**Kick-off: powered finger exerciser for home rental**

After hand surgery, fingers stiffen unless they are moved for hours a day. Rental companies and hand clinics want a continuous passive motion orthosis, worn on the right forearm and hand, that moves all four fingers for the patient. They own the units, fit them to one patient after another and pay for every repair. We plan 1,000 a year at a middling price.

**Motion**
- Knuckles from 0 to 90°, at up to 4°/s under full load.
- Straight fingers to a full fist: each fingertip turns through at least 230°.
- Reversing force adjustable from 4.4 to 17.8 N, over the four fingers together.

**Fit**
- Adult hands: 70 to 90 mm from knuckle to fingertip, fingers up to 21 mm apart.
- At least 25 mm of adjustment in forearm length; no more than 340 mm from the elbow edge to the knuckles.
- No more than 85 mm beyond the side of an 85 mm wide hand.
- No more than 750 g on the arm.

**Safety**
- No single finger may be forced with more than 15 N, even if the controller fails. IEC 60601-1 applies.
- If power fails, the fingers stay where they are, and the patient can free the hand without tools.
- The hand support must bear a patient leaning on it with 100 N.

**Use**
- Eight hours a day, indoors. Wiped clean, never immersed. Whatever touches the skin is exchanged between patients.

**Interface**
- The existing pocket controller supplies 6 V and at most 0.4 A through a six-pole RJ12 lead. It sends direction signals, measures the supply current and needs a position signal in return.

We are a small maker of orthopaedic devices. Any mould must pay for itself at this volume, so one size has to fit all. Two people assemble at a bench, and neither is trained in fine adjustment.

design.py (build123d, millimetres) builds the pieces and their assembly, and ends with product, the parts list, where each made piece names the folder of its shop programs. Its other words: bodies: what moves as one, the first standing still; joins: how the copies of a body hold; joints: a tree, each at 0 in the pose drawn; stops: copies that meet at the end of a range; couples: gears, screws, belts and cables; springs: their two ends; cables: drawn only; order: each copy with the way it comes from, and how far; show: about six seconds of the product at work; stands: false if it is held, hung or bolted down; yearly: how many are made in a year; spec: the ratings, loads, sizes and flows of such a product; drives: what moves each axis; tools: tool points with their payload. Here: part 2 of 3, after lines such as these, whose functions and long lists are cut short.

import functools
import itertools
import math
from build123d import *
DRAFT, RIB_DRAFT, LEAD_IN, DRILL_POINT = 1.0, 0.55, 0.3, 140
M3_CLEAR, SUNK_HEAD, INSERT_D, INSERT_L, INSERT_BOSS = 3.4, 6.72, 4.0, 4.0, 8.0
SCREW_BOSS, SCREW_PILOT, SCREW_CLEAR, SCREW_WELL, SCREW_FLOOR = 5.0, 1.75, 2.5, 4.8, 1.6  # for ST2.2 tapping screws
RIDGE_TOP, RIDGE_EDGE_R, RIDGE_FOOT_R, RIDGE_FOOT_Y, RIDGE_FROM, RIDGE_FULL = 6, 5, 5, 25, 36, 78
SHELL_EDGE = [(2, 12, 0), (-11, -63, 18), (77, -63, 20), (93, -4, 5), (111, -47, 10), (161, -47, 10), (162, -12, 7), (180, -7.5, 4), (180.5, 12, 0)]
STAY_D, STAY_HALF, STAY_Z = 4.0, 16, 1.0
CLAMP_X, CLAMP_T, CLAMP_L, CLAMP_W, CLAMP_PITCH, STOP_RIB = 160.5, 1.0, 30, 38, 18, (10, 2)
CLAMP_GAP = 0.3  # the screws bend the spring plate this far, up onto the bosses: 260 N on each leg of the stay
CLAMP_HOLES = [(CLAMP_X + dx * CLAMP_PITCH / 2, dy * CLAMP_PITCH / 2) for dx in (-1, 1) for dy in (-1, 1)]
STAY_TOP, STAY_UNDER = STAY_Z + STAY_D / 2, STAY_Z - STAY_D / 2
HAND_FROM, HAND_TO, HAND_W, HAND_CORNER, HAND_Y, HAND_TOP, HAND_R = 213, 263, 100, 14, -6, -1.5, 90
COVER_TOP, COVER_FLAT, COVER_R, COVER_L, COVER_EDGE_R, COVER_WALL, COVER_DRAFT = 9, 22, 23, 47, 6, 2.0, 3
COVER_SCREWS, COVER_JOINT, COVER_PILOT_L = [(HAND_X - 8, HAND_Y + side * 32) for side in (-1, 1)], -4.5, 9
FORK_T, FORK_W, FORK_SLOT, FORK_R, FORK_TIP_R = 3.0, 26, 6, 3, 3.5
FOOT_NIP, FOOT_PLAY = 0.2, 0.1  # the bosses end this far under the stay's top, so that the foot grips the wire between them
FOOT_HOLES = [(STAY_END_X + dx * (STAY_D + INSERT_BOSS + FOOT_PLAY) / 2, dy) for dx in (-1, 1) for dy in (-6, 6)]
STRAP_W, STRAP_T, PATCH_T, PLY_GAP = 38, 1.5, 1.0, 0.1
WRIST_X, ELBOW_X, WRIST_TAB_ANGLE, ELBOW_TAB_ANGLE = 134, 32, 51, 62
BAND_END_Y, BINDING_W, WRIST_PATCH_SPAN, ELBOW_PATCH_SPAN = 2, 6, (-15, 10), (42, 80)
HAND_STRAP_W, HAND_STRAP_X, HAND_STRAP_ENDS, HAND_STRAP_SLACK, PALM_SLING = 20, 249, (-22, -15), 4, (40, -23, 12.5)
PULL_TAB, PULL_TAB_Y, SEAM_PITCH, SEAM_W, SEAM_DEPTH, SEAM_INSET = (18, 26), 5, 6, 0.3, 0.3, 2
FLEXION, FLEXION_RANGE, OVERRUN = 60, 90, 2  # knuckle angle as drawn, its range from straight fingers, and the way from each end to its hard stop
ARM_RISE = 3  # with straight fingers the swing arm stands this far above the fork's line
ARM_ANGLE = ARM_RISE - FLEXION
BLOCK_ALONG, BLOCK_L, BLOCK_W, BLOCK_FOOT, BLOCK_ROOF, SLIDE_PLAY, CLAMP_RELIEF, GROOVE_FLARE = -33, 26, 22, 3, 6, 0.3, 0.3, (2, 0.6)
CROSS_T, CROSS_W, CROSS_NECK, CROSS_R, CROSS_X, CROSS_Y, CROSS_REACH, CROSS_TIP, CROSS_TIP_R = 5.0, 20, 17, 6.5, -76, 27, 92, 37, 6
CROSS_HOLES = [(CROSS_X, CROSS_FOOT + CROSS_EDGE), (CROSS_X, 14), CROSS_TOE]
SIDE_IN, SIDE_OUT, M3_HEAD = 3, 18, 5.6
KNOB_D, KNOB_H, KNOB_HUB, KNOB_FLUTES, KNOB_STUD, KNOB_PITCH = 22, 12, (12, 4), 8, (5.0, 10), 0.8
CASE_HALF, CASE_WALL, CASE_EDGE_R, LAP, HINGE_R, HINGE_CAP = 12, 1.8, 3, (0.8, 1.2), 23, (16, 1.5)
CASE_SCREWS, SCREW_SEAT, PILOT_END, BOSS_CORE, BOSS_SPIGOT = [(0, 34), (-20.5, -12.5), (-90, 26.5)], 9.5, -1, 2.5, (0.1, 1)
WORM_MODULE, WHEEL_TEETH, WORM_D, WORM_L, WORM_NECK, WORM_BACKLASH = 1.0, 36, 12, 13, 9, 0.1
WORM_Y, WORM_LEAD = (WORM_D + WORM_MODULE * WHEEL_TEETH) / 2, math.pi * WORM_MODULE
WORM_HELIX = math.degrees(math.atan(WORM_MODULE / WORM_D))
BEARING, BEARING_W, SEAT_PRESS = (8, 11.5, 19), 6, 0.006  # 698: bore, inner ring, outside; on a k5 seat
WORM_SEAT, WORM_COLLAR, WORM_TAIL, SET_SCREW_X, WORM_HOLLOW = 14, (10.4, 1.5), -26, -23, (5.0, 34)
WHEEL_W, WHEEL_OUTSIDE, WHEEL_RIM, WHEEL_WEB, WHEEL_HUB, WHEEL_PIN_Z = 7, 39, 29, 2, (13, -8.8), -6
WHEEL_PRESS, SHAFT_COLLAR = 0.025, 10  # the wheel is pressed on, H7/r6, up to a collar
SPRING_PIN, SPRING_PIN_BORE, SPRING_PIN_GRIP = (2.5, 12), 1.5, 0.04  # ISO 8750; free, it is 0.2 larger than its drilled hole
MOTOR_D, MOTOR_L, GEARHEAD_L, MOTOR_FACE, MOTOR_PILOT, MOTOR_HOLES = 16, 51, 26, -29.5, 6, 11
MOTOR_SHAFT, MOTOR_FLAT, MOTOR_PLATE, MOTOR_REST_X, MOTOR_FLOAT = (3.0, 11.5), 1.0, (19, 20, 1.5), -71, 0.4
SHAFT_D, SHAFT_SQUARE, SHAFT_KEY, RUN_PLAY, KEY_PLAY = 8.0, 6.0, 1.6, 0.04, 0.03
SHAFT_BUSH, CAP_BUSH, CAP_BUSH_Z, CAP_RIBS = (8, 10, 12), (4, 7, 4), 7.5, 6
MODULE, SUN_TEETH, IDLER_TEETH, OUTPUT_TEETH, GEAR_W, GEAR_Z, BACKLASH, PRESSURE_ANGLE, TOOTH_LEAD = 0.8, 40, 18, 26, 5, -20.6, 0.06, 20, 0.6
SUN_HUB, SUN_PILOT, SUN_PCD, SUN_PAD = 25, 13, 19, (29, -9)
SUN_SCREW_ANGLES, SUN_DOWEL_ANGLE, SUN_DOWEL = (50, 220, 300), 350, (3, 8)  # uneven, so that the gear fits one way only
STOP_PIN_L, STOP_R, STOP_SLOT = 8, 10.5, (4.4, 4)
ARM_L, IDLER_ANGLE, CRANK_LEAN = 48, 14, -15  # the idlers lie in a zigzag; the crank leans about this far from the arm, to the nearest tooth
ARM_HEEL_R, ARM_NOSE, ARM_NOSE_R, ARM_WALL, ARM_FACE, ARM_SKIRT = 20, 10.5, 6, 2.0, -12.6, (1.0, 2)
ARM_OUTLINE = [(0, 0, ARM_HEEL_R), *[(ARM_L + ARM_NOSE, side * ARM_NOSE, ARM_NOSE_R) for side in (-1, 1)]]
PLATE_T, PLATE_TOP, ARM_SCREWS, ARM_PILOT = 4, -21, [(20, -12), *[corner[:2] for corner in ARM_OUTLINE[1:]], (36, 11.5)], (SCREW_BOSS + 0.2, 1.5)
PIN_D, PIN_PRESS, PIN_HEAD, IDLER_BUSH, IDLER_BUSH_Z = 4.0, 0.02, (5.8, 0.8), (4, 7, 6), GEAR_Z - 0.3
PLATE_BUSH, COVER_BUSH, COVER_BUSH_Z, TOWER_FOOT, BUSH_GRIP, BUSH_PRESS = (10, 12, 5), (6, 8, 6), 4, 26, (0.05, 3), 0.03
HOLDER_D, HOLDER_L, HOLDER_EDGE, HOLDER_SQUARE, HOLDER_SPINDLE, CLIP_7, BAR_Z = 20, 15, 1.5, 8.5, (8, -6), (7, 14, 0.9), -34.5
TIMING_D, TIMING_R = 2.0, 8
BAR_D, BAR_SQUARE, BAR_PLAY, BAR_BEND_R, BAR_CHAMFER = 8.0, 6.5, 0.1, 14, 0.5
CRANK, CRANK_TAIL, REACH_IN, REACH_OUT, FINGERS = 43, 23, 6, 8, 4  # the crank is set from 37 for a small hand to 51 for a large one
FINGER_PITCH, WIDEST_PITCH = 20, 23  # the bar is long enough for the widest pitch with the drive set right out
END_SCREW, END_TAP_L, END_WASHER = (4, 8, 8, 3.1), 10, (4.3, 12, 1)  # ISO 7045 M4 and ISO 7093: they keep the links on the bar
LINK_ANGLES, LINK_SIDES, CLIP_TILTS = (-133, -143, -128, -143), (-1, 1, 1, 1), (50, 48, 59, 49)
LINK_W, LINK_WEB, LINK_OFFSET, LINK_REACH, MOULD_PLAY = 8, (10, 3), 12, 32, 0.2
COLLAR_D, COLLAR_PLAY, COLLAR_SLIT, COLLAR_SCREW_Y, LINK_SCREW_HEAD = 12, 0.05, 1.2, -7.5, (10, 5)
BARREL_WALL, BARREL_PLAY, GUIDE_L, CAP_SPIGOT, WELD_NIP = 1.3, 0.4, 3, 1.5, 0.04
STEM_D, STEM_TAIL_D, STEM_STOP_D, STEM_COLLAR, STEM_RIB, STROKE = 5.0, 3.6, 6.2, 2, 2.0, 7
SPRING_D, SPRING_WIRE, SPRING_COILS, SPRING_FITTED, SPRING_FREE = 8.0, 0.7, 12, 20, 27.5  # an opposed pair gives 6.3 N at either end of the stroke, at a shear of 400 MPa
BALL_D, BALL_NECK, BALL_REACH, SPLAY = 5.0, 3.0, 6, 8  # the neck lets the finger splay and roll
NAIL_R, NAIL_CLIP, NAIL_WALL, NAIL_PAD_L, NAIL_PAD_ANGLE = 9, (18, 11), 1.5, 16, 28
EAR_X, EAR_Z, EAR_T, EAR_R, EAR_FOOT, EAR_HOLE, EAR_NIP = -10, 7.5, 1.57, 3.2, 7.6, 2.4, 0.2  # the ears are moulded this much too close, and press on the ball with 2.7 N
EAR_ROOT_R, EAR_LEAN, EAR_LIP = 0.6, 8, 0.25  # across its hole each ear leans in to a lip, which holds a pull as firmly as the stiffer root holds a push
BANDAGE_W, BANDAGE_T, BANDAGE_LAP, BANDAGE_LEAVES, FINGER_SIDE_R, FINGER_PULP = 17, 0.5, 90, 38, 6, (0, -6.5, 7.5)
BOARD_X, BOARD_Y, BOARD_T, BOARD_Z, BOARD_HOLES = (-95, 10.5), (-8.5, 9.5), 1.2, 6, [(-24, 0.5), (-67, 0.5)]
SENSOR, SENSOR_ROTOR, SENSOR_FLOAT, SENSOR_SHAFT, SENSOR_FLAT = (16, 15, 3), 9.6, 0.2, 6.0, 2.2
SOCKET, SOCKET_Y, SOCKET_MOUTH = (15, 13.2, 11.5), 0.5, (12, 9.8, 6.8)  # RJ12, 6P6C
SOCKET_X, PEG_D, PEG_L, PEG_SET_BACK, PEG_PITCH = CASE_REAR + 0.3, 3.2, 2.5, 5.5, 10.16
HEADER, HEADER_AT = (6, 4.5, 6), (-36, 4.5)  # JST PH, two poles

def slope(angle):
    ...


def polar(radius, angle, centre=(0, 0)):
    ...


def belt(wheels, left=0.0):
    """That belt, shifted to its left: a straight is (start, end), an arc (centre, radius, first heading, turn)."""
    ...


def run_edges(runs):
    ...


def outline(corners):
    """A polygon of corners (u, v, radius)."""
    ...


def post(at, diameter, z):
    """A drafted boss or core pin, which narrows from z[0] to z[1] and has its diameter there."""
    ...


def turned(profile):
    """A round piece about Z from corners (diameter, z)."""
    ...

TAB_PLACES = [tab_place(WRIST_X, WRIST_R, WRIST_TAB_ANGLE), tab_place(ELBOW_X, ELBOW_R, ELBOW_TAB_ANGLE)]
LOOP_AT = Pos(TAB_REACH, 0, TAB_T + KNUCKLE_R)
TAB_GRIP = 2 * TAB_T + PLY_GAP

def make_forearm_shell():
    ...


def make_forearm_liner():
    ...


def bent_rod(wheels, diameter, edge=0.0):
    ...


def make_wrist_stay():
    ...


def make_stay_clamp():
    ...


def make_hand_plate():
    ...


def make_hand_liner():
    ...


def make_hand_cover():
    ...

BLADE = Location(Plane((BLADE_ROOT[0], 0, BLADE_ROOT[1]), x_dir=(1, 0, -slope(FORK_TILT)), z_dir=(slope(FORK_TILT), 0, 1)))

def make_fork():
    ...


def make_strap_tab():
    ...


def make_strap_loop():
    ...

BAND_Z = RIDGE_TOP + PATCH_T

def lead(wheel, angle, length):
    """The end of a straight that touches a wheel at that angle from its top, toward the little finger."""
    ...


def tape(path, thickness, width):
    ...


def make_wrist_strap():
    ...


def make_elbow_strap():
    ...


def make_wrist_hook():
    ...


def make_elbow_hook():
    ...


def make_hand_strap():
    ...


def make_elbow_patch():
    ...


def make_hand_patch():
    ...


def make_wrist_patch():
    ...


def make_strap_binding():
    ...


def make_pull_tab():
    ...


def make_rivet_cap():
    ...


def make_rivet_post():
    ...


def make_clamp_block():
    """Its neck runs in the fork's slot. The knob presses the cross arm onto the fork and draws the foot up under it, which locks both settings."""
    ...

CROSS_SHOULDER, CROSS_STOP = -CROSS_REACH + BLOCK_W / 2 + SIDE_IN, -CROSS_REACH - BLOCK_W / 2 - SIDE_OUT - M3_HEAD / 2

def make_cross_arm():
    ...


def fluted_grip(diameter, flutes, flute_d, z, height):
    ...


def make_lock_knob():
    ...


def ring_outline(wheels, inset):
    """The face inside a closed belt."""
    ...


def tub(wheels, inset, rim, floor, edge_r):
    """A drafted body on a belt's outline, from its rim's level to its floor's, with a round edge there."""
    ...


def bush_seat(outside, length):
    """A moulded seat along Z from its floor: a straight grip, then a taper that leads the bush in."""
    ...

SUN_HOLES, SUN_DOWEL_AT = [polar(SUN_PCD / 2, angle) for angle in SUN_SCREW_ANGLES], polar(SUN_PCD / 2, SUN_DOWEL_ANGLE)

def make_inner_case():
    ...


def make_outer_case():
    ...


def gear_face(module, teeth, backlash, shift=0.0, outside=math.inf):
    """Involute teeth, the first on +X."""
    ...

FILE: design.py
def rounded_ends(steps, edge=LEAD_IN):
    """Corners (diameter, z) of a shaft from its steps (diameter, from, to), with both ends chamfered alike, or each by its own size."""
    corners = [corner for diameter, start, end in steps for corner in ((diameter, start), (diameter, end))]
    (first, bottom), (last, top) = corners[0], corners[-1]
    low, high = edge if isinstance(edge, tuple) else (edge, edge)
    return [(0, bottom), (first - 2 * low, bottom), (first, bottom + low), *corners[1:-1], (last, top - high), (last - 2 * high, top), (0, top)]


def bore(diameter, start, end):
    """What a hole along Z takes out, with a lead-in at both mouths."""
    mouth = diameter + 2 * LEAD_IN
    return turned([(0, start), (mouth, start), (diameter, start + LEAD_IN), (diameter, end - LEAD_IN), (mouth, end), (0, end)])


def dowel(diameter, length):
    return turned(rounded_ends([(diameter, 0, length)], diameter / 10))


def square(across, key=0.0):
    """Corners of a square; with a key, one of them is cut off, so that it fits one way only."""
    half = across / 2
    return [(-half, -half), (half, -half), *([(half, half - key), (half - key, half)] if key else [(half, half)]), (-half, half)]


def flats(corners, start, end):
    """What milling that section takes off a shaft."""
    with BuildPart() as waste:
        with BuildSketch(Plane.XY.offset(start)):
            Circle(2 * SHAFT_D)
            Polygon(*corners, align=None, mode=Mode.SUBTRACT)
        extrude(amount=end - start)
    return waste.part


def tooth_lead(teeth, level, out):
    """What the chamfer takes off the teeth at the face that enters the mesh first."""
    tip = MODULE * (teeth + 2)
    return turned([(tip - 4 * TOOTH_LEAD, level + out * TOOTH_LEAD), (tip + 2 * TOOTH_LEAD, level + out * TOOTH_LEAD), (tip + 2 * TOOTH_LEAD, level - out * 2 * TOOTH_LEAD)])


WORM_TIP, WORM_ROOT = WORM_D + 2 * WORM_MODULE, WORM_D - 2.5 * WORM_MODULE
WORM_GAP = WORM_LEAD / 2 + WORM_BACKLASH - (WORM_D - WORM_ROOT) * slope(PRESSURE_ANGLE)
WORM_BORE_L = MOTOR_FACE + MOTOR_SHAFT[1] - WORM_TAIL + 1.5
WORM_END = [(WORM_NECK, WORM_L / 2, WORM_SEAT - WORM_COLLAR[1]), (WORM_COLLAR[0], WORM_SEAT - WORM_COLLAR[1], WORM_SEAT), (BEARING[0] + SEAT_PRESS, WORM_SEAT, WORM_SEAT + BEARING_W)]
WORM_PROFILE = rounded_ends([(BEARING[0] - 0.1, WORM_TAIL, -WORM_SEAT - BEARING_W), *[(diameter, -end, -start) for diameter, start, end in WORM_END[::-1]], (WORM_TIP, -WORM_L / 2, WORM_L / 2), *WORM_END])


def make_worm():
    """Along Z, single start, right-handed; its groove crosses +X at z = 0. It is drilled hollow from the front, for lightness."""
    flank = (WORM_TIP - WORM_ROOT + 0.4) / 2
    wide = WORM_GAP / 2 + flank * slope(PRESSURE_ANGLE)
    section = Face(Wire.make_polygon([(WORM_ROOT / 2 + out, 0, z) for out, z in ((0, -WORM_GAP / 2), (flank, -wide), (flank, wide), (0, WORM_GAP / 2))]))
    turn = Solid.sweep(section, Wire([Edge.make_helix(WORM_LEAD, WORM_LEAD, WORM_D / 2)]), is_frenet=True)
    turns, (hollow_d, hollow_l) = math.ceil((WORM_L / 2 + wide) / WORM_LEAD), WORM_HOLLOW
    with BuildPart() as worm:
        add(turned(WORM_PROFILE).rotate(Axis.Z, 100))
        for k in range(-turns, turns):
            add(Pos(0, 0, k * WORM_LEAD) * turn, mode=Mode.SUBTRACT)
        with Locations((0, 0, WORM_TAIL)):
            Cylinder(MOTOR_SHAFT[0] / 2 + 0.01, 2 * WORM_BORE_L, mode=Mode.SUBTRACT)
        add(turned([(0, -hollow_l), (hollow_d, hollow_d / 2 * slope(90 - DRILL_POINT / 2) - hollow_l), (hollow_d, 0), (0, 0)]).moved(Pos(0, 0, WORM_SEAT + BEARING_W)), mode=Mode.SUBTRACT)
        with Locations(Location((0, 0, SET_SCREW_X), (0, 90, 0))):
            Cylinder(1.5, WORM_D, align=(Align.CENTER, Align.CENTER, Align.MIN), mode=Mode.SUBTRACT)  # M3
    return worm.part


CROSS_PIN = Location((0, 0, WHEEL_PIN_Z), (0, 90, 0))


def make_worm_wheel():
    """Its teeth wrap round the worm in a throat, and bear along a line."""
    phase = (90 - ARM_ANGLE) % (360 / WHEEL_TEETH)
    twist = math.degrees(WHEEL_W * slope(WORM_HELIX) / (WORM_MODULE * WHEEL_TEETH))
    throat = (math.hypot(WORM_D, WHEEL_W) - WORM_D) / 2
    with BuildPart() as wheel:
        loft([Location((0, 0, side * WHEEL_W / 2), phase + side * twist) * gear_face(WORM_MODULE, WHEEL_TEETH, BACKLASH, abs(side) * throat, WHEEL_OUTSIDE) for side in (-1, 0, 1)])
        with Locations(*[(0, 0, side * (WHEEL_WEB + WHEEL_W) / 2) for side in (-1, 1)]):
            Cylinder(WHEEL_RIM / 2, WHEEL_W, mode=Mode.SUBTRACT)
        with BuildSketch(Plane.XY.offset(WHEEL_HUB[1])):
            Circle(WHEEL_HUB[0] / 2)
        extrude(amount=-WHEEL_HUB[1])
        add(bore(SHAFT_D, WHEEL_HUB[1], WHEEL_WEB / 2), mode=Mode.SUBTRACT)
        with Locations(CROSS_PIN):
            Cylinder(SPRING_PIN[0] / 2, 2 * WHEEL_HUB[0], mode=Mode.SUBTRACT)
    return wheel.part


PLATE_UNDER, GEAR_TOP = PLATE_TOP - PLATE_T, GEAR_Z + GEAR_W
SENSOR_NECK, SENSOR_TOP, SHAFT_TAP_L = BOARD_Z - SENSOR[2] - 1, BOARD_Z + BOARD_T, 8
SHAFT_PROFILE = rounded_ends([(SHAFT_D - RUN_PLAY, PLATE_UNDER + 0.2, WHEEL_HUB[1]), (SHAFT_D + WHEEL_PRESS, WHEEL_HUB[1] + LEAD_IN, WHEEL_WEB / 2), (SHAFT_COLLAR, WHEEL_WEB / 2, SENSOR_NECK),
                              (SENSOR_SHAFT - RUN_PLAY, SENSOR_NECK, SENSOR_TOP), (CAP_BUSH[0] - RUN_PLAY, SENSOR_TOP, CAP_BUSH_Z + CAP_BUSH[2] - 0.4)])


def make_main_shaft():
    """It runs in a bush on each side of the worm wheel, whose seat carries the torque; the spring pin secures it."""
    with BuildPart() as shaft:
        add(turned(SHAFT_PROFILE))
        add(flats(square(SHAFT_SQUARE - KEY_PLAY, SHAFT_KEY), PLATE_UNDER, PLATE_TOP), mode=Mode.SUBTRACT)
        with Locations((SENSOR_FLAT - RUN_PLAY / 2, 0, SENSOR_NECK)):
            Box(SHAFT_D, SHAFT_D, SHAFT_D, align=(Align.MIN, Align.CENTER, Align.MIN), mode=Mode.SUBTRACT)
        with Locations(CROSS_PIN):
            Cylinder(SPRING_PIN[0] / 2, 2 * SHAFT_D, mode=Mode.SUBTRACT)
        with Locations((0, 0, PLATE_UNDER)):
            Cylinder(1.5, 2 * SHAFT_TAP_L, mode=Mode.SUBTRACT)  # M3
    return shaft.part


SHAFT_BUSH_Z = PLATE_TOP + 0.1
SUN_TOP = SHAFT_BUSH_Z + SHAFT_BUSH[2] - 0.3  # the bush stands out at both ends, and takes the shaft's thrust


def stop_slot():
    """The arc in which the swing arm's stop pin runs."""
    sweep = FLEXION_RANGE + 2 * OVERRUN - math.degrees((STOP_SLOT[0] - PIN_D + RUN_PLAY) / STOP_R)
    with BuildSketch() as slot:
        with BuildLine():
            CenterArc((0, 0), STOP_R, 180 + ARM_RISE - (FLEXION_RANGE + sweep) / 2, sweep)
        SlotArc(slot.pending_edges[0], STOP_SLOT[0])
    return slot.face()


def make_stationary_gear():
    """Dowelled and screwed to the motor case; it carries the main shaft's bush and both hard stops."""
    with BuildPart() as gear:
        extrude(Pos(0, 0, GEAR_Z) * gear_face(MODULE, SUN_TEETH, BACKLASH), GEAR_W, dir=(0, 0, 1))
        add(tooth_lead(SUN_TEETH, GEAR_Z, -1), mode=Mode.SUBTRACT)
        add(turned([(0, GEAR_TOP), (SUN_HUB, GEAR_TOP), (SUN_HUB, -CASE_HALF), (0, -CASE_HALF)]))
        add(turned(rounded_ends([(SUN_PILOT, GEAR_TOP, SUN_TOP)])))
        add(bore(SHAFT_BUSH[1], GEAR_Z, SUN_TOP), mode=Mode.SUBTRACT)
        extrude(Pos(0, 0, GEAR_Z) * stop_slot(), STOP_SLOT[1], dir=(0, 0, 1), mode=Mode.SUBTRACT)
        with Locations(*SUN_HOLES):
            Cylinder(1.25, -3 * PLATE_TOP, mode=Mode.SUBTRACT)  # M2.5
        with Locations(SUN_DOWEL_AT):
            Cylinder(SUN_DOWEL[0] / 2, -3 * PLATE_TOP, mode=Mode.SUBTRACT)
    return gear.part


def make_idler():
    """Its bush stands out at both faces, and keeps the teeth off plate and cover."""
    with BuildPart() as gear:
        extrude(gear_face(MODULE, IDLER_TEETH, BACKLASH), GEAR_W, dir=(0, 0, 1))
        add(tooth_lead(IDLER_TEETH, GEAR_W, 1), mode=Mode.SUBTRACT)
        add(bore(IDLER_BUSH[1], 0, GEAR_W), mode=Mode.SUBTRACT)
    return gear.part


def make_output_wheel():
    with BuildPart() as gear:
        extrude(gear_face(MODULE, OUTPUT_TEETH, BACKLASH), GEAR_W, dir=(0, 0, 1))
        Box(HOLDER_SQUARE, HOLDER_SQUARE, 4 * GEAR_W, mode=Mode.SUBTRACT)
    return gear.part


def pin_profile(tip):
    """A headed pin, with a knurled seat in the arm plate."""
    return rounded_ends([(PIN_HEAD[0], PLATE_UNDER - PIN_HEAD[1], PLATE_UNDER), (PIN_D + PIN_PRESS, PLATE_UNDER, PLATE_TOP - LEAD_IN), (PIN_D - RUN_PLAY, PLATE_TOP - LEAD_IN, tip)])


IDLER_PIN_PROFILE, STOP_PIN_PROFILE = pin_profile(IDLER_BUSH_Z + IDLER_BUSH[2]), pin_profile(PLATE_UNDER + STOP_PIN_L)


def make_idler_pin():
    return turned(IDLER_PIN_PROFILE)


def make_stop_pin():
    return turned(STOP_PIN_PROFILE)


# ---------------------------------------------------------------- swing arm

def second_idler(first):
    """Its centre, in mesh with the first idler and with the output wheel."""
    near, far, apart = MODULE * IDLER_TEETH, MODULE * (IDLER_TEETH + OUTPUT_TEETH) / 2, math.dist(first, (ARM_L, 0))
    return polar(near, math.degrees(math.atan2(-first[1], ARM_L - first[0]) - math.acos((near ** 2 + apart ** 2 - far ** 2) / (2 * near * apart))), first)


def meshed(turn, pair):
    """Where a tooth of the second gear (x, y, teeth) points, if one of the first points at that angle."""
    (x, y, teeth), (next_x, next_y, next_teeth) = pair
    line = math.degrees(math.atan2(next_y - y, next_x - x))
    return line + 180 + (180 + (line - turn) * teeth) / next_teeth


FIRST_IDLER = polar(MODULE * (SUN_TEETH + IDLER_TEETH) / 2, IDLER_ANGLE)
IDLERS = [FIRST_IDLER, second_idler(FIRST_IDLER)]
TRAIN = [(0, 0, SUN_TEETH), *[(*at, IDLER_TEETH) for at in IDLERS], (ARM_L, 0, OUTPUT_TEETH)]
_, *IDLER_TURNS, OUTPUT_TURN = itertools.accumulate(zip(TRAIN, TRAIN[1:]), meshed, initial=-ARM_ANGLE)
CRANK_ANGLE = CRANK_LEAN + math.remainder(OUTPUT_TURN - CRANK_LEAN, 360 / OUTPUT_TEETH)
PLATE_INSET, ARM_ROOF = ARM_SKIRT[0] + 0.3, ARM_FACE - ARM_WALL
PLATE_SEATS = [*[(at, PIN_D) for at in ((-STOP_R, 0), *IDLERS)], ((ARM_L, 0), PLATE_BUSH[1])]
# The gears are timed when a 2 mm pin passes through holder and plate, with the arm on its extension stop
HOLDER_TIMING, PLATE_TIMING = (0, -TIMING_R), polar(TIMING_R, CRANK_ANGLE + SUN_TEETH / OUTPUT_TEETH * (FLEXION + OVERRUN) - 90, (ARM_L, 0))
COVER_BUSH_TOP = COVER_BUSH_Z + COVER_BUSH[2]
TOWER_D, TOWER_NECK, TOWER_TOP = COVER_BUSH[1] + 2 * ARM_WALL + 0.6, COVER_BUSH_Z - 1, COVER_BUSH_TOP + 0.5 + ARM_WALL


def make_arm_plate():
    with BuildPart() as plate:
        extrude(Pos(0, 0, PLATE_UNDER) * ring_outline(ARM_OUTLINE, PLATE_INSET), PLATE_T, dir=(0, 0, 1))
        with BuildSketch(Plane.XY.offset(PLATE_UNDER)):
            Polygon(*square(SHAFT_SQUARE, SHAFT_KEY), align=None)
            with Locations(*ARM_SCREWS):
                Circle(SCREW_CLEAR / 2)
            with Locations(PLATE_TIMING):
                Circle(TIMING_D / 2)
        extrude(amount=PLATE_T, mode=Mode.SUBTRACT)
        with Locations(*[(*at, PLATE_TOP) for at in ARM_SCREWS]):  # the cover's four bosses dowel it here, round the bush
            Cylinder(ARM_PILOT[0] / 2, 2 * ARM_PILOT[1], mode=Mode.SUBTRACT)
        add([Pos(*at) * bore(diameter, PLATE_UNDER, PLATE_TOP) for at, diameter in PLATE_SEATS], mode=Mode.SUBTRACT)
    return plate.part


def make_arm_cover():
    """A conical tower beside the motor case carries the holder's second bush."""
    rim = PLATE_TOP - ARM_SKIRT[1]
    with BuildPart() as cover:
        add(tub(ARM_OUTLINE, 0, rim, ARM_FACE, 2.5))
        add(tub(ARM_OUTLINE, ARM_WALL, rim, ARM_ROOF, 0.5), mode=Mode.SUBTRACT)
        extrude(Pos(0, 0, rim) * ring_outline(ARM_OUTLINE, ARM_SKIRT[0]), ARM_SKIRT[1], dir=(0, 0, 1), mode=Mode.SUBTRACT)
        with Locations((ARM_L, 0)):
            add(turned([(0, ARM_FACE), (TOWER_FOOT, ARM_FACE), (TOWER_D, TOWER_NECK), (TOWER_D - 2 * (TOWER_TOP - TOWER_NECK) * slope(DRAFT), TOWER_TOP), (0, TOWER_TOP)]))
        fillet(cover.edges().group_by(Axis.Z)[-1], 2)
        mouth = TOWER_FOOT - 2 * ARM_WALL
        with Locations((ARM_L, 0)):
            add(turned([(0, ARM_ROOF), (mouth + 2 * ARM_WALL * slope(DRAFT), ARM_ROOF), (mouth, ARM_FACE), (COVER_BUSH[1] + 2 * LEAD_IN, TOWER_NECK), (0, TOWER_NECK)]), mode=Mode.SUBTRACT)
        add([post(at, SCREW_BOSS, (ARM_ROOF + 0.5, PLATE_TOP - ARM_PILOT[1])) for at in ARM_SCREWS])
        add([post(at, SCREW_PILOT, (PLATE_TOP - ARM_PILOT[1], ARM_ROOF)) for at in ARM_SCREWS], mode=Mode.SUBTRACT)
        with Locations((ARM_L, 0, COVER_BUSH_TOP)):
            add(bush_seat(*COVER_BUSH[1:]), mode=Mode.SUBTRACT)
            Cylinder(COVER_BUSH[0] / 2 + 0.5, 1, mode=Mode.SUBTRACT)
        with Locations((0, 0, ARM_FACE)):
            Cylinder(SUN_HUB / 2 + 0.3, 3 * ARM_WALL, mode=Mode.SUBTRACT)
    return cover.part


PLATE_BUSH_Z = GEAR_Z - 0.1 - PLATE_BUSH[2]
HOLDER_FACE, HOLDER_GROOVE, HOLDER_PLAY = PLATE_BUSH_Z - 0.1, GEAR_TOP + CLIP_7[2] + 0.05, 2 * RUN_PLAY  # the hard anodising takes up 0.025 of the play
HOLDER_PROFILE = rounded_ends([(HOLDER_D, HOLDER_FACE - HOLDER_L, HOLDER_FACE), (PLATE_BUSH[0] - HOLDER_PLAY, HOLDER_FACE, GEAR_TOP), (CLIP_7[0], GEAR_TOP, HOLDER_GROOVE),
                               (HOLDER_SPINDLE[0], HOLDER_GROOVE, HOLDER_SPINDLE[1]), (COVER_BUSH[0] - HOLDER_PLAY, COVER_BUSH_Z - 2, COVER_BUSH_TOP)], (HOLDER_EDGE, 2 * LEAD_IN))
HOLDER_KEY = HOLDER_SQUARE - 2 * KEY_PLAY  # the coat grows on this square too, and in the bar's hole
HOLDER_V = [polar((BAR_SQUARE + BAR_PLAY) / math.sqrt(2), 90 * k) for k in range(4)]


def make_bar_holder():
    """The bar's square stands on edge in it: the thumbscrew seats it in the V, and the four faces take its twist."""
    with BuildPart() as holder:
        add(turned(HOLDER_PROFILE))
        add(flats(square(HOLDER_KEY), GEAR_Z, GEAR_TOP), mode=Mode.SUBTRACT)
        with BuildSketch(Plane((0, 0, BAR_Z), x_dir=(0, 1, 0), z_dir=(1, 0, 0))):
            Polygon(*HOLDER_V, align=None)
        extrude(amount=HOLDER_D, both=True, mode=Mode.SUBTRACT)
        with Locations(Location((0, 0, BAR_Z), (-90, 0, 0))):
            Cylinder(2, HOLDER_D, align=(Align.CENTER, Align.CENTER, Align.MIN), mode=Mode.SUBTRACT)  # M4
        with Locations((*HOLDER_TIMING, BAR_Z)):
            Cylinder(TIMING_D / 2, 2 * HOLDER_L, mode=Mode.SUBTRACT)
    return holder.part


# ---------------------------------------------------------------- finger bar and links

FINGER_Z = [-CROSS_REACH - HAND_Y + FINGER_PITCH * ((FINGERS - 1) / 2 - k) for k in range(FINGERS)]
BAR_L = BAR_Z - FINGER_Z[0] + (FINGERS - 1) * WIDEST_PITCH + SIDE_OUT + LINK_W / 2
BAR_PATH = [(-CRANK_TAIL, 0, 0), (CRANK - BAR_BEND_R, BAR_BEND_R, BAR_BEND_R), (CRANK, BAR_L, 0)]
BAR_FLAT_END, BAR_PIN_X = REACH_IN + HOLDER_D / 2 - 0.5, -REACH_OUT - (HOLDER_D + SPRING_PIN[0]) / 2
FLAT_CONE, FLAT_UNDER = 5, 0.4  # each flat runs out in a 90 degree cone, whose point lies a little past the rod's middle
FLAT_POINT = BAR_SQUARE / math.sqrt(2) + FLAT_UNDER


def bar_flat(side):
    """What one of the two upper flats takes off the short leg."""
    point = (BAR_FLAT_END, side * FLAT_POINT, -FLAT_UNDER)
    with BuildPart() as waste:
        with BuildSketch(Plane(point, x_dir=(0, 1, 0), z_dir=(1, 0, 0))):
            Polygon((0, 0), (FLAT_CONE, FLAT_CONE), (-FLAT_CONE, FLAT_CONE), align=None)
        extrude(amount=-CRANK)
        with BuildSketch(Plane(point, x_dir=(0, 1, 0), z_dir=(1, 0, 0))):
            Polygon((0, 0), (0, FLAT_CONE), (-FLAT_CONE, FLAT_CONE), align=None)
        revolve(axis=Axis(point, (0, 0, 1)), revolution_arc=180)
    return waste.part


def make_finger_bar():
    """Its short leg lies along X, square and on edge; its long leg lies along Y."""
    with BuildPart() as bar:
        add(bent_rod(BAR_PATH, BAR_D, BAR_CHAMFER))
        for turn in (0, 180):
            for side in (-1, 1):
                add(bar_flat(side).rotate(Axis.X, turn), mode=Mode.SUBTRACT)
        with Locations(Location((BAR_PIN_X, 0, 0), (90, 0, 0))):
            Cylinder(SPRING_PIN[0] / 2, 2 * BAR_D, mode=Mode.SUBTRACT)
        with Locations(Location((CRANK, BAR_L, 0), (90, 0, 0))):
            Cylinder(END_SCREW[0] / 2, 2 * END_TAP_L, mode=Mode.SUBTRACT)  # M4
    return bar.part


# Along the barrel, Z points to the nail from the middle of the plunger's collar
SPRING_SEAT = STEM_COLLAR / 2 + SPRING_FITTED
STEM_STOP, BARREL_NOSE, BARREL_TAIL = SPRING_SEAT - STROKE, SPRING_SEAT + GUIDE_L, -SPRING_SEAT - CAP_SPIGOT
STEM_END = BARREL_NOSE + STROKE
BALL_Z = STEM_END + BALL_REACH
BARREL = Pos(LINK_REACH - BALL_Z, LINK_OFFSET, 0) * Rot(0, 90, 0)
COLLAR_SCREW = Pos(0, COLLAR_SCREW_Y, 0) * Rot(0, 90, 0)


def barrel_bore(z):
    return SPRING_D + BARREL_PLAY + 2 * (SPRING_SEAT - z) * slope(RIB_DRAFT)


def barrel_core(past):
    """The springs' well and the plunger's front guide, drawn on past the barrel's tail."""
    tail, guide = BARREL_TAIL - past, STEM_D + MOULD_PLAY
    return turned([(0, tail), (barrel_bore(tail), tail), (barrel_bore(SPRING_SEAT), SPRING_SEAT), (guide, SPRING_SEAT), (guide, BARREL_NOSE + 1), (0, BARREL_NOSE + 1)])


def collar_pin(side, past):
    """The screw's hole in the rear lug, or the insert's in the front lug, drawn on past the lug's face."""
    face, floor = side * COLLAR_D / 2, COLLAR_D / 2 - INSERT_L
    steps = [(INSERT_D, face + past), (INSERT_D, floor), (M3_CLEAR, floor)] if side > 0 else [(M3_CLEAR, face - past)]
    return turned([(0, steps[0][1]), *steps, (M3_CLEAR, 0), (0, 0)])


def make_link_sleeve():
    """A barrel on a slit collar. Eased, the collar turns and slides on the bar, along Z; the thumbscrew draws it shut."""
    ease_out, foot = LINK_W / 2 * slope(DRAFT), COLLAR_SCREW_Y - INSERT_BOSS / 2
    with BuildPart() as sleeve:
        with BuildSketch():
            Circle(COLLAR_D / 2)
            add(outline([(-COLLAR_D / 2, 0, 0), (-COLLAR_D / 2, foot, 1), (COLLAR_D / 2, foot, 1), (COLLAR_D / 2, 0, 0)]))
        extrude(amount=LINK_W / 2, both=True, taper=RIB_DRAFT)
        with BuildSketch():
            Rectangle(LINK_WEB[0], LINK_OFFSET, align=(Align.CENTER, Align.MIN))
        extrude(amount=LINK_WEB[1] / 2, both=True, taper=DRAFT)
        nose, tail = [barrel_bore(z) + 2 * BARREL_WALL for z in (SPRING_SEAT, BARREL_TAIL)]
        add(BARREL * turned([(0, BARREL_TAIL), (tail, BARREL_TAIL), (nose, SPRING_SEAT + 1), (STEM_D + 2 * BARREL_WALL, BARREL_NOSE), (0, BARREL_NOSE)]))
        for z, more in ((-LINK_W / 2, ease_out), (0, 0), (LINK_W / 2, ease_out)):
            with BuildSketch(Plane.XY.offset(z)):
                Rectangle(COLLAR_SLIT + 2 * more, 2 * COLLAR_D, align=(Align.CENTER, Align.MAX))
        loft(ruled=True, mode=Mode.SUBTRACT)
        Cylinder((BAR_D + COLLAR_PLAY) / 2, 2 * LINK_W, mode=Mode.SUBTRACT)
        add([BARREL * barrel_core(1), *[COLLAR_SCREW * collar_pin(side, 1) for side in (-1, 1)]], mode=Mode.SUBTRACT)
    return sleeve.part


def make_link_cap(melt=0):
    """The rear spring's seat and the plunger's rear guide; its spigot is the shear joint of an ultrasonic weld."""
    spigot, guide, back = barrel_bore(BARREL_TAIL) + WELD_NIP + melt, STEM_TAIL_D + MOULD_PLAY, -BARREL_NOSE
    rim = barrel_bore(BARREL_TAIL) + 2 * BARREL_WALL
    return turned([(guide, back), (rim - 2 * LEAD_IN, back), (rim, back + LEAD_IN), (rim, BARREL_TAIL), (spigot, BARREL_TAIL), (spigot, -SPRING_SEAT - LEAD_IN), (spigot - 2 * LEAD_IN, -SPRING_SEAT), (guide, -SPRING_SEAT)])


def make_link_plunger():
    """Its collar lies between the springs, its two shoulders end the stroke, and its ball takes the finger clip."""
    with BuildPart() as plunger:
        add(turned([(0, -STEM_STOP), (STEM_STOP_D, -STEM_STOP), (STEM_STOP_D, STEM_STOP), (STEM_D, STEM_STOP), (STEM_D, STEM_END), (BALL_NECK, STEM_END + STEM_D - BALL_NECK), (BALL_NECK, BALL_Z), (0, BALL_Z)]))
        with GridLocations(STEM_RIB + STEM_D, STEM_RIB + STEM_D, 2, 2):  # four flutes keep its walls even
            Box(STEM_D, STEM_D, 2 * BALL_Z, mode=Mode.SUBTRACT)
        add(turned(rounded_ends([(STEM_TAIL_D, -STEM_END, -STEM_STOP + 1)])))
        Cylinder(SPRING_D / 2, STEM_COLLAR)
        with Locations((0, 0, BALL_Z)):
            Sphere(BALL_D / 2)
    return plunger.part


def tube(inside, outside, length):
    return turned([(inside, 0), (outside, 0), (outside, length), (inside, length)])


def ring(inside, outside, length):
    """A bush or bearing ring with broken edges."""
    with BuildPart() as part:
        add(tube(inside, outside, length))
        chamfer(part.edges().filter_by(GeomType.CIRCLE), 0.2)
    return part.part


def bush(inside, outside, length):
    """Bushes are sold oversize, for an H7 seat."""
    return ring(inside, outside + BUSH_PRESS, length)


def spring_pin():
    return ring(SPRING_PIN_BORE, SPRING_PIN[0] + SPRING_PIN_GRIP, SPRING_PIN[1])


def make_link_spring():
    return tube(SPRING_D - 2 * SPRING_WIRE, SPRING_D, SPRING_FITTED)


def nail_round(radius):
    return Solid.make_cylinder(radius, 4 * NAIL_CLIP[0], Plane((EAR_X - 2 * NAIL_CLIP[0], 0, -NAIL_R), x_dir=(0, 0, -1), z_dir=(1, 0, 0)))


EAR_GAP = math.sqrt(BALL_D ** 2 - EAR_HOLE ** 2) - EAR_NIP  # at the holes' height
EAR_HOLE_Z, EAR_OUTSIDE = EAR_Z + EAR_GAP / 2 * EAR_LIP / EAR_HOLE, (EAR_GAP + EAR_LIP) / 2 + EAR_T  # the leaning holes centre the ball below them


def make_finger_clip():
    """Zero is over the fingertip, on the pad. The saddle lies along the nail, and two springy ears rise from its middle."""
    draft, top, ramp = slope(RIB_DRAFT), EAR_Z + EAR_R + 1, EAR_LIP / slope(EAR_LEAN)
    flank = [(EAR_X + EAR_FOOT / 2, 0, 0), (EAR_X, EAR_Z, EAR_R), (EAR_X - EAR_FOOT / 2, 0, 0)]
    hollow, lip = [((EAR_GAP - end * EAR_LIP) / 2, EAR_HOLE_Z + end * ramp / 2) for end in (-1, 1)]
    inside = [(hollow[0] - hollow[1] * draft, 0), hollow, lip, (lip[0] + (top - lip[1]) * draft, top)]
    outside = [(EAR_OUTSIDE - (z - EAR_Z / 2) * draft, z) for z in (top, 0)]
    with BuildPart() as ears:
        with BuildSketch(Plane.XZ):
            add(Face(Wire([*run_edges(belt(flank)), Edge.make_line(flank[-1], flank[0])])))
            with Locations((EAR_X, EAR_HOLE_Z)):
                Circle(EAR_HOLE / 2, mode=Mode.SUBTRACT)
        extrude(amount=NAIL_CLIP[1], both=True)
        with BuildSketch(Plane.YZ):
            for side in (-1, 1):
                add(outline([(side * y, z, 0) for y, z in inside + outside]))
        extrude(amount=-2 * NAIL_CLIP[0], mode=Mode.INTERSECT)
    with BuildPart() as clip:
        with BuildSketch(Plane.XY.offset(NAIL_WALL)):
            with Locations((EAR_X, 0)):
                RectangleRounded(*NAIL_CLIP, 2)
        extrude(amount=-NAIL_R)
        add(nail_round(NAIL_R + NAIL_WALL), mode=Mode.INTERSECT)
        add(ears.part)
        fillet([clip.edges().sort_by_distance((EAR_X, side * hollow[0], NAIL_WALL))[0] for side in (-1, 1)], EAR_ROOT_R)
        add(nail_round(NAIL_R), mode=Mode.SUBTRACT)
    return clip.part


NAIL_BED = (0, -NAIL_R, NAIL_R - PATCH_T)
NAIL_PAD_PATH = [lead(NAIL_BED, -NAIL_PAD_ANGLE, -PATCH_T), NAIL_BED, lead(NAIL_BED, NAIL_PAD_ANGLE, PATCH_T)]


def make_nail_pad():
    return tape(NAIL_PAD_PATH, PATCH_T, NAIL_PAD_L)


# Over the saddle and round the fingertip; its ends overlap under the pulp and stick to each other
SADDLE_TOP = (0, -NAIL_R, NAIL_R + NAIL_WALL)
FINGER_SIDES = [(*polar(SADDLE_TOP[2] - FINGER_SIDE_R - 0.02, 90 + side * BANDAGE_LEAVES, SADDLE_TOP), FINGER_SIDE_R + 0.01) for side in (1, -1)]
SECOND_TURN = (*FINGER_PULP[:2], FINGER_PULP[2] + BANDAGE_T + 0.02)
BANDAGE_PATH = [lead(FINGER_PULP, 180 - BANDAGE_LAP / 2, -0.3), FINGER_PULP, FINGER_SIDES[1], SADDLE_TOP, FINGER_SIDES[0], SECOND_TURN, lead(SECOND_TURN, 180 + BANDAGE_LAP / 2, 0.3)]
BANDAGE_WINDOW = (EAR_FOOT + 0.4, 2 * EAR_OUTSIDE + 0.6)


def make_finger_bandage():
    """The clip's ears stand through its window, so that it holds the saddle down ahead of them and behind."""
    with BuildPart() as bandage:
        add(tape(BANDAGE_PATH, BANDAGE_T, BANDAGE_W))
        Box(*BANDAGE_WINDOW, NAIL_R, mode=Mode.SUBTRACT)
    return bandage.part


# ---------------------------------------------------------------- motor and electrics

def make_motor_plate():
    with BuildPart() as plate:
        with BuildSketch():
            RectangleRounded(*MOTOR_PLATE[:2], 1)
            Circle(MOTOR_PILOT / 2 + 0.05, mode=Mode.SUBTRACT)
            with GridLocations(MOTOR_HOLES, 0, 2, 1):
                Circle(1.1, mode=Mode.SUBTRACT)
        extrude(amount=MOTOR_PLATE[2])
    return plate.part


MOTOR_TAGS = [(side * 3, 4, -MOTOR_L - 2) for side in (-1, 1)]

def make_gearmotor():
    with BuildPart() as motor:
        add(turned([(0, -MOTOR_L), (MOTOR_D, -MOTOR_L), (MOTOR_D, -GEARHEAD_L - 1), (MOTOR_D - 1, -GEARHEAD_L - 1), (MOTOR_D - 1, -GEARHEAD_L), (MOTOR_D, -GEARHEAD_L), (MOTOR_D, 0), (MOTOR_PILOT, 0), (MOTOR_PILOT, 1.5),
                    (MOTOR_SHAFT[0] + 0.04, 1.5), (MOTOR_SHAFT[0] + 0.04, -6), (0, -6)]))
        with GridLocations(MOTOR_HOLES, 0, 2, 1):
            Cylinder(1, 8, mode=Mode.SUBTRACT)  # M2
        with Locations(*MOTOR_TAGS):
            Box(0.4, 1.5, 2, align=(Align.CENTER, Align.CENTER, Align.MIN))
    return motor.part


def make_gearmotor_shaft():
    with BuildPart() as shaft:
        add(turned(rounded_ends([(MOTOR_SHAFT[0], -6, MOTOR_SHAFT[1])])))
        with Locations((MOTOR_FLAT, 0, 3)):
            Box(MOTOR_D, MOTOR_D, MOTOR_D, align=(Align.MIN, Align.CENTER, Align.MIN), mode=Mode.SUBTRACT)
    return shaft.part


BOARD_SHAFT_HOLE, BOARD_SCREW_HOLE, BOARD_CORNER = 6.8, 2.7, 1.5
PEG_HOLES = [(SOCKET_X + PEG_SET_BACK, SOCKET_Y + side * PEG_PITCH / 2) for side in (-1, 1)]


def make_board():
    """Parts side up; it is fitted turned over, so its y is the hinge's -y."""
    with BuildPart() as board:
        with BuildSketch():
            with Locations((sum(BOARD_X) / 2, -sum(BOARD_Y) / 2)):
                RectangleRounded(BOARD_X[1] - BOARD_X[0], BOARD_Y[1] - BOARD_Y[0], BOARD_CORNER)
            Circle(BOARD_SHAFT_HOLE / 2, mode=Mode.SUBTRACT)
            with Locations(*[(x, -y) for x, y in BOARD_HOLES]):
                Circle(BOARD_SCREW_HOLE / 2, mode=Mode.SUBTRACT)
            with Locations(*[(x, -y) for x, y in PEG_HOLES]):
                Circle(PEG_D / 2, mode=Mode.SUBTRACT)
        extrude(amount=BOARD_T)
    return board.part


def make_angle_sensor():
    with BuildPart() as sensor:
        with BuildSketch():
            RectangleRounded(*SENSOR[:2], 2)
            Circle(SENSOR_ROTOR / 2 - 0.8 + SENSOR_FLOAT, mode=Mode.SUBTRACT)
        extrude(amount=SENSOR[2])
        with Locations((0, 0, SENSOR[2] / 2)):
            Cylinder(SENSOR_ROTOR / 2 + SENSOR_FLOAT, SENSOR[2] - 0.8, mode=Mode.SUBTRACT)
    return sensor.part


def make_sensor_rotor():
    with BuildPart() as rotor:
        add(turned(rounded_ends([(SENSOR_ROTOR - 1.6, 0.1, 0.5), (SENSOR_ROTOR, 0.5, SENSOR[2] - 0.5), (SENSOR_ROTOR - 1.6, SENSOR[2] - 0.5, SENSOR[2])], 0.1)))
        with BuildSketch():
            Circle(SENSOR_SHAFT / 2)
            with Locations((SENSOR_FLAT, 0)):
                Rectangle(SENSOR_SHAFT, SENSOR_SHAFT, align=(Align.MIN, Align.CENTER), mode=Mode.SUBTRACT)
        extrude(amount=SENSOR[2], mode=Mode.SUBTRACT)
    return rotor.part


def make_socket():
    """Its mouth opens toward -X, with the latch's keyway above it."""
    with BuildPart() as socket:
        Box(*SOCKET, align=(Align.MIN, Align.CENTER, Align.MIN))
        with Locations(*[(PEG_SET_BACK, side * PEG_PITCH / 2) for side in (-1, 1)]):
            Cylinder(PEG_D / 2 - 0.05, PEG_L, align=(Align.CENTER, Align.CENTER, Align.MAX))
        with Locations((0, 0, 1.5)):
            Box(*SOCKET_MOUTH, align=(Align.MIN, Align.CENTER, Align.MIN), mode=Mode.SUBTRACT)
            Box(SOCKET_MOUTH[0], 4, SOCKET_MOUTH[2] + 2.4, align=(Align.MIN, Align.CENTER, Align.MIN), mode=Mode.SUBTRACT)
    return socket.part


def make_motor_header():
    with BuildPart() as header:
        Box(*HEADER, align=(Align.CENTER, Align.CENTER, Align.MIN))
        with Locations((0, 0, 1.5)):
            Box(HEADER[0] - 1, HEADER[1] - 1, HEADER[2], align=(Align.CENTER, Align.CENTER, Align.MIN), mode=Mode.SUBTRACT)
            Box(1, HEADER[1], HEADER[2], align=(Align.CENTER, Align.MIN, Align.MIN), mode=Mode.SUBTRACT)
    return header.part


def make_motor_plug():
    with BuildPart() as plug:
        with Locations((0, 0, 1.5)):
            Box(HEADER[0] - 0.96, HEADER[1] - 0.96, HEADER[2] - 0.5, align=(Align.CENTER, Align.CENTER, Align.MIN))
            Box(0.9, HEADER[1] / 2, HEADER[2] - 0.5, align=(Align.CENTER, Align.MIN, Align.MIN))
    return plug.part


# ---------------------------------------------------------------- standard parts

def recessed(profile, head_d, top):
    with BuildPart() as screw:
        add(turned(profile))
        with BuildSketch(Plane.XY.offset(top)):
            Rectangle(0.5 * head_d, 0.12 * head_d)
            Rectangle(0.12 * head_d, 0.5 * head_d)
        extrude(amount=-0.25 * head_d, mode=Mode.SUBTRACT)
    return screw.part


def pan_screw(d, length, head_d, head_h, point=0.12):
    tip = max(d * (1 - 2 * point), 0.2 * d)
    return recessed([(0, -length), (tip, -length), (d, point * d - length), (d, 0), (head_d, 0), (head_d, 0.45 * head_h), (0.6 * head_d, head_h), (0, head_h)], head_d, head_h)


def socketed(profile, across, depth):
    with BuildPart() as screw:
        add(turned(profile))
        with BuildSketch():
            RegularPolygon(across / 2, 6, major_radius=False)
        extrude(amount=-depth, mode=Mode.SUBTRACT)
    return screw.part


def e_clip(groove, outside, thickness):
    with BuildPart() as clip:
        add(tube(groove, outside, thickness))
        Box(outside, 0.8 * groove, 3 * thickness, align=(Align.MIN, Align.CENTER, Align.CENTER), mode=Mode.SUBTRACT)
    return clip.part


THUMB_L, THUMB_HEAD = 8, (14, 6)


def thumbscrew(d, length, head_d, head_h):
    with BuildPart() as screw:
        add(fluted_grip(head_d, KNOB_FLUTES, d, 0, head_h))
        add(turned(rounded_ends([(d, -length, 1)], d / 10)))
    return screw.part


# ---------------------------------------------------------------- frames

OVER = Rot(180, 0, 0)
ELBOW_DROP = -outline(SHELL_EDGE).bounding_box().min.X
WORN = Location(Plane((0, 0, ELBOW_DROP), x_dir=(0, 0, 1), z_dir=(0, -1, 0)))
CLAMP = WORN * BLADE * Pos(BLOCK_ALONG, 0, 0)
HINGE = CLAMP * Location(Plane((-CROSS_X, -CROSS_REACH, -CROSS_Y), x_dir=(1, 0, 0), z_dir=(0, -1, 0)))
ARM = HINGE * Rot(0, 0, ARM_ANGLE)
CRANK_AT = ARM * Pos(ARM_L, 0, 0) * Rot(0, 0, CRANK_ANGLE)
BAR_END = CRANK_AT * Pos(CRANK, 0, BAR_Z - BAR_L) * OVER
AIMS = [CRANK_AT * Pos(CRANK, 0, z) * Rot(0, 0, angle) for z, angle in zip(FINGER_Z, LINK_ANGLES)]
LINKS = [aim * (OVER if side < 0 else Location()) for aim, side in zip(AIMS, LINK_SIDES)]
PLUNGERS = [link * BARREL for link in LINKS]
NAILS = [aim * Pos(LINK_REACH, side * LINK_OFFSET, 0) * Rot(0, 0, 90 - tilt) * Rot(-90, 0, 0) * Pos(-EAR_X, 0, -EAR_Z) for aim, side, tilt in zip(AIMS, LINK_SIDES, CLIP_TILTS)]
WORM = HINGE * Location(Plane((0, WORM_Y, 0), x_dir=(0, -1, 0), z_dir=(1, 0, 0)))
MOTOR = HINGE * Location(Plane((MOTOR_FACE, WORM_Y, 0), x_dir=(0, 1, 0), z_dir=(1, 0, 0)))
BOARD = HINGE * Pos(0, 0, BOARD_Z + BOARD_T) * OVER
HEADER_PLACE = BOARD * Pos(HEADER_AT[0], -HEADER_AT[1], BOARD_T)
THUMB = CRANK_AT * Pos(0, BAR_D / 2 + THUMB_L, BAR_Z) * Rot(-90, 0, 0)

if __name__ == "__main__":
    tab, loop, cap, rivet_post = make_strap_tab(), make_strap_loop(), make_rivet_cap(), make_rivet_post()
    insert, inner_ring, outer_ring = turned([(3, 0), (INSERT_D, 0), (INSERT_D, -INSERT_L), (3, -INSERT_L)]), ring(*BEARING[:2], BEARING_W), ring(BEARING[1] + 0.4, BEARING[2], BEARING_W)
    m3x5, m3x6, m3x10 = [pan_screw(3, length, M3_HEAD, 2.4) for length in (5, 6, 10)]
    m25x8, m2x4 = pan_screw(2.5, 8, 5, 2.1), pan_screw(2, 4, 4, 1.6)
    short_tapping, long_tapping = pan_screw(2.2, 6.5, 4.2, 1.8, 0.8), pan_screw(2.2, 9.5, 4.2, 1.8, 0.8)
    sunk_screw = socketed([(0, -6), (2.4, -6), (3, -5.7), (3, -1.86), (SUNK_HEAD, 0), (0, 0)], 2, 1.3)
    set_screw = socketed([(0, -3), (2.3, -3), (3, -2.64), (3, 0), (0, 0)], 1.5, 1.2)
    idler, idler_bush, pin, sleeve, plunger, spring = make_idler(), bush(*IDLER_BUSH), make_idler_pin(), make_link_sleeve(), make_link_plunger(), make_link_spring()
    link_cap, link_screw, cross_pin, clip, pad, bandage = make_link_cap(), thumbscrew(3, COLLAR_D, *LINK_SCREW_HEAD), spring_pin(), make_finger_clip(), make_nail_pad(), make_finger_bandage()
    assembly = Compound(children=[
        WORN * make_forearm_shell(),  # Forearm shell-1
        WORN * make_forearm_liner(),  # Forearm liner-1
        *[WORN * place * tab for place in TAB_PLACES],  # Strap tab
        *[WORN * place * LOOP_AT * loop for place in TAB_PLACES],  # Strap loop
        *[WORN * place * Pos(0, 0, TAB_GRIP) * cap for place in TAB_PLACES],  # Rivet cap
        *[WORN * place * Pos(0, 0, TAB_GRIP) * rivet_post for place in TAB_PLACES],  # Rivet post
        WORN * Pos(WRIST_X, sum(WRIST_PATCH_SPAN) / 2, RIDGE_TOP) * make_wrist_patch(),  # Wrist patch-1
        WORN * Pos(WRIST_X, 0, 0) * make_wrist_strap(),  # Wrist strap-1
        WORN * Pos(WRIST_X, 0, 0) * make_wrist_hook(),  # Wrist hook-1
        WORN * Pos(WRIST_X, BAND_END_Y - BINDING_W / 2, BAND_Z + STRAP_T) * make_strap_binding(),  # Strap binding-1
        WORN * Pos(ELBOW_X, 0, 0) * make_elbow_patch(),  # Elbow patch-1
        WORN * Pos(ELBOW_X, 0, 0) * make_elbow_strap(),  # Elbow strap-1
        WORN * Pos(ELBOW_X, 0, 0) * make_elbow_hook(),  # Elbow hook-1
        *[WORN * Pos(*at, STAY_UNDER + CLAMP_GAP) * OVER * insert for at in CLAMP_HOLES],  # Insert
        WORN * Pos(CLAMP_X, 0, STAY_UNDER - CLAMP_T) * make_stay_clamp(),  # Stay clamp-1
        *[WORN * Pos(*at, STAY_UNDER - CLAMP_T) * OVER * m3x5 for at in CLAMP_HOLES],  # Clamp screw
        WORN * Pos(0, 0, STAY_Z) * make_wrist_stay(),  # Wrist stay-1
        WORN * make_hand_plate(),  # Hand plate-1
        WORN * make_hand_liner(),  # Hand liner-1
        WORN * make_hand_cover(),  # Hand cover-1
        *[WORN * Pos(*at, COVER_JOINT - SCREW_FLOOR) * OVER * long_tapping for at in COVER_SCREWS],  # Cover screw
        WORN * make_fork(),  # Fork-1
        *[WORN * Pos(*at, STAY_TOP - FOOT_NIP) * insert for at in FOOT_HOLES],  # Insert
        *[WORN * Pos(*at, STAY_TOP + FORK_T) * sunk_screw for at in FOOT_HOLES],  # Fork screw
        WORN * make_hand_patch(),  # Hand patch-1
        WORN * Pos(HAND_STRAP_X, 0, 0) * make_hand_strap(),  # Hand strap-1
        WORN * Pos(HAND_STRAP_X, PULL_TAB_Y, COVER_TOP + PATCH_T + STRAP_T) * make_pull_tab(),  # Pull tab-1
        CLAMP * make_clamp_block(),  # Clamp block-1
        CLAMP * Pos(0, 0, CROSS_T + KNOB_STUD[1]) * make_lock_knob(),  # Lock knob-1
        HINGE * make_cross_arm(),  # Cross arm-1
        HINGE * Pos(CROSS_X, CROSS_Y + CROSS_T, CROSS_STOP) * Rot(-90, 0, 0) * m3x5,  # Stop screw-1
        HINGE * make_inner_case(),  # Inner case-1
        HINGE * make_outer_case(),  # Outer case-1
        HINGE * Pos(0, 0, CAP_BUSH_Z) * bush(*CAP_BUSH),  # Cap bush-1
        *[HINGE * Pos(*at, -CASE_HALF) * OVER * insert for at in CROSS_HOLES],  # Insert
        *[HINGE * Pos(*at, -CASE_HALF - CROSS_T) * OVER * m3x10 for at in CROSS_HOLES],  # Cross arm screw
        *[HINGE * Pos(*at, SCREW_SEAT) * long_tapping for at in CASE_SCREWS],  # Case screw
        HINGE * make_stationary_gear(),  # Stationary gear-1
        HINGE * Pos(0, 0, SHAFT_BUSH_Z) * bush(*SHAFT_BUSH),  # Shaft bush-1
        HINGE * Pos(*SUN_DOWEL_AT, SUN_PAD[1] - SUN_DOWEL[1]) * dowel(*SUN_DOWEL),  # Gear dowel-1
        *[HINGE * Pos(*at, SUN_PAD[1]) * m25x8 for at in SUN_HOLES],  # Gear screw
        MOTOR * make_gearmotor(),  # Gearmotor-1
        MOTOR * make_motor_plate(),  # Motor plate-1
        *[MOTOR * Pos(side * MOTOR_HOLES / 2, 0, MOTOR_PLATE[2]) * m2x4 for side in (-1, 1)],  # Motor screw
        WORM * Pos(0, 0, MOTOR_FACE) * make_gearmotor_shaft(),  # Gearmotor shaft-1
        WORM * make_worm(),  # Worm-1
        WORM * Pos(MOTOR_FLAT + 3, 0, SET_SCREW_X) * Rot(0, 90, 0) * set_screw,  # Set screw-1
        WORM * Pos(0, 0, WORM_SEAT) * inner_ring,  # Front inner ring-1
        WORM * Pos(0, 0, WORM_SEAT) * outer_ring,  # Front outer ring-1
        WORM * Pos(0, 0, -WORM_SEAT - BEARING_W) * inner_ring,  # Rear inner ring-1
        WORM * Pos(0, 0, -WORM_SEAT - BEARING_W) * outer_ring,  # Rear outer ring-1
        BOARD * make_board(),  # Board-1
        *[HINGE * Pos(*at, BOARD_Z + BOARD_T) * short_tapping for at in BOARD_HOLES],  # Board screw
        BOARD * Pos(0, 0, BOARD_T) * make_angle_sensor(),  # Angle sensor-1
        ARM * Pos(0, 0, BOARD_Z) * OVER * make_sensor_rotor(),  # Sensor rotor-1
        BOARD * Pos(SOCKET_X, -SOCKET_Y, BOARD_T) * make_socket(),  # Socket-1
        HEADER_PLACE * make_motor_header(),  # Motor header-1
        HEADER_PLACE * make_motor_plug(),  # Motor plug-1
        ARM * make_main_shaft(),  # Main shaft-1
        ARM * make_worm_wheel(),  # Worm wheel-1
        ARM * CROSS_PIN * Pos(0, 0, -SPRING_PIN[1] / 2) * cross_pin,  # Wheel pin-1
        ARM * make_arm_plate(),  # Arm plate-1
        ARM * Pos(-STOP_R, 0, 0) * make_stop_pin(),  # Stop pin-1
        ARM * Pos(0, 0, PLATE_UNDER - 0.8) * tube(3.2, 9, 0.8),  # Shaft washer-1
        ARM * Pos(0, 0, PLATE_UNDER - 0.8) * OVER * m3x6,  # Shaft screw-1
        ARM * make_arm_cover(),  # Arm cover-1
        *[ARM * Pos(*at, PLATE_UNDER) * OVER * long_tapping for at in ARM_SCREWS],  # Case screw
        *[ARM * Pos(*at) * pin for at in IDLERS],  # Idler pin
        *[ARM * Pos(*at, GEAR_Z) * Rot(0, 0, turn) * idler for at, turn in zip(IDLERS, IDLER_TURNS)],  # Idler
        *[ARM * Pos(*at, IDLER_BUSH_Z) * idler_bush for at in IDLERS],  # Idler bush
        ARM * Pos(ARM_L, 0, PLATE_BUSH_Z) * bush(*PLATE_BUSH),  # Plate bush-1
        ARM * Pos(ARM_L, 0, COVER_BUSH_Z) * bush(*COVER_BUSH),  # Cover bush-1
        CRANK_AT * make_bar_holder(),  # Bar holder-1
        CRANK_AT * Pos(0, 0, GEAR_Z) * make_output_wheel(),  # Output wheel-1
        CRANK_AT * Pos(0, 0, GEAR_TOP) * e_clip(*CLIP_7),  # Shaft clip-1
        THUMB * thumbscrew(4, THUMB_L, *THUMB_HEAD),  # Thumbscrew-1
        CRANK_AT * Pos(0, 0, BAR_Z) * Rot(-90, 0, 0) * make_finger_bar(),  # Finger bar-1
        CRANK_AT * Pos(BAR_PIN_X, 0, BAR_Z - SPRING_PIN[1] / 2) * cross_pin,  # Bar pin-1
        BAR_END * tube(*END_WASHER),  # End washer-1
        BAR_END * Pos(0, 0, END_WASHER[2]) * pan_screw(*END_SCREW),  # End screw-1
        *[link * sleeve for link in LINKS],  # Link sleeve
        *[link * COLLAR_SCREW * Pos(0, 0, COLLAR_D / 2) * insert for link in LINKS],  # Insert
        *[link * COLLAR_SCREW * OVER * Pos(0, 0, COLLAR_D / 2) * link_screw for link in LINKS],  # Link screw
        *[place * plunger for place in PLUNGERS],  # Link plunger
        *[place * link_cap for place in PLUNGERS],  # Link cap
        *[place * turn * Pos(0, 0, STEM_COLLAR / 2) * spring for place in PLUNGERS for turn in (OVER, Location())],  # Link spring
        *[place * clip for place in NAILS],  # Finger clip
        *[place * Pos(EAR_X, 0, 0) * pad for place in NAILS],  # Nail pad
        *[place * Pos(EAR_X, 0, 0) * bandage for place in NAILS],  # Finger bandage
    ])


# ---------------------------------------------------------------- product

def spot(frame, x=0.0, y=0.0, z=0.0):
    return [round(v, 4) for v in (frame * Pos(x, y, z)).position]


def way(frame, x=0.0, y=0.0, z=0.0):
    return [round(v, 6) for v in (frame * Pos(x, y, z)).position - frame.position]


def copies(name, first, last):
    return [f"{name}-{k}" for k in range(first, last + 1)]


def made(material, finish, **more):
    return {"material": material, "finish": finish, **more}


def thread(male, d, pitch, start, end):
    return {"male": male, "d": d, "pitch": pitch, "from": list(start), "to": list(end)}


def put(names, frame, direction, travel=20, **more):
    return {"put": [names] if isinstance(names, str) else names, "from": way(frame, *direction), "travel": travel, **more}


def laid(name, how):
    return {"put": [name], "in_place": how}


UP, DOWN, AHEAD = (0, 0, 1), (0, 0, -1), (1, 0, 0)
PALE, DARK, TAPE, BLUE = "#e6e1d6 plastic", "#3b4048 plastic", "#f1f0f4 fabric", "#2563a8 foam"
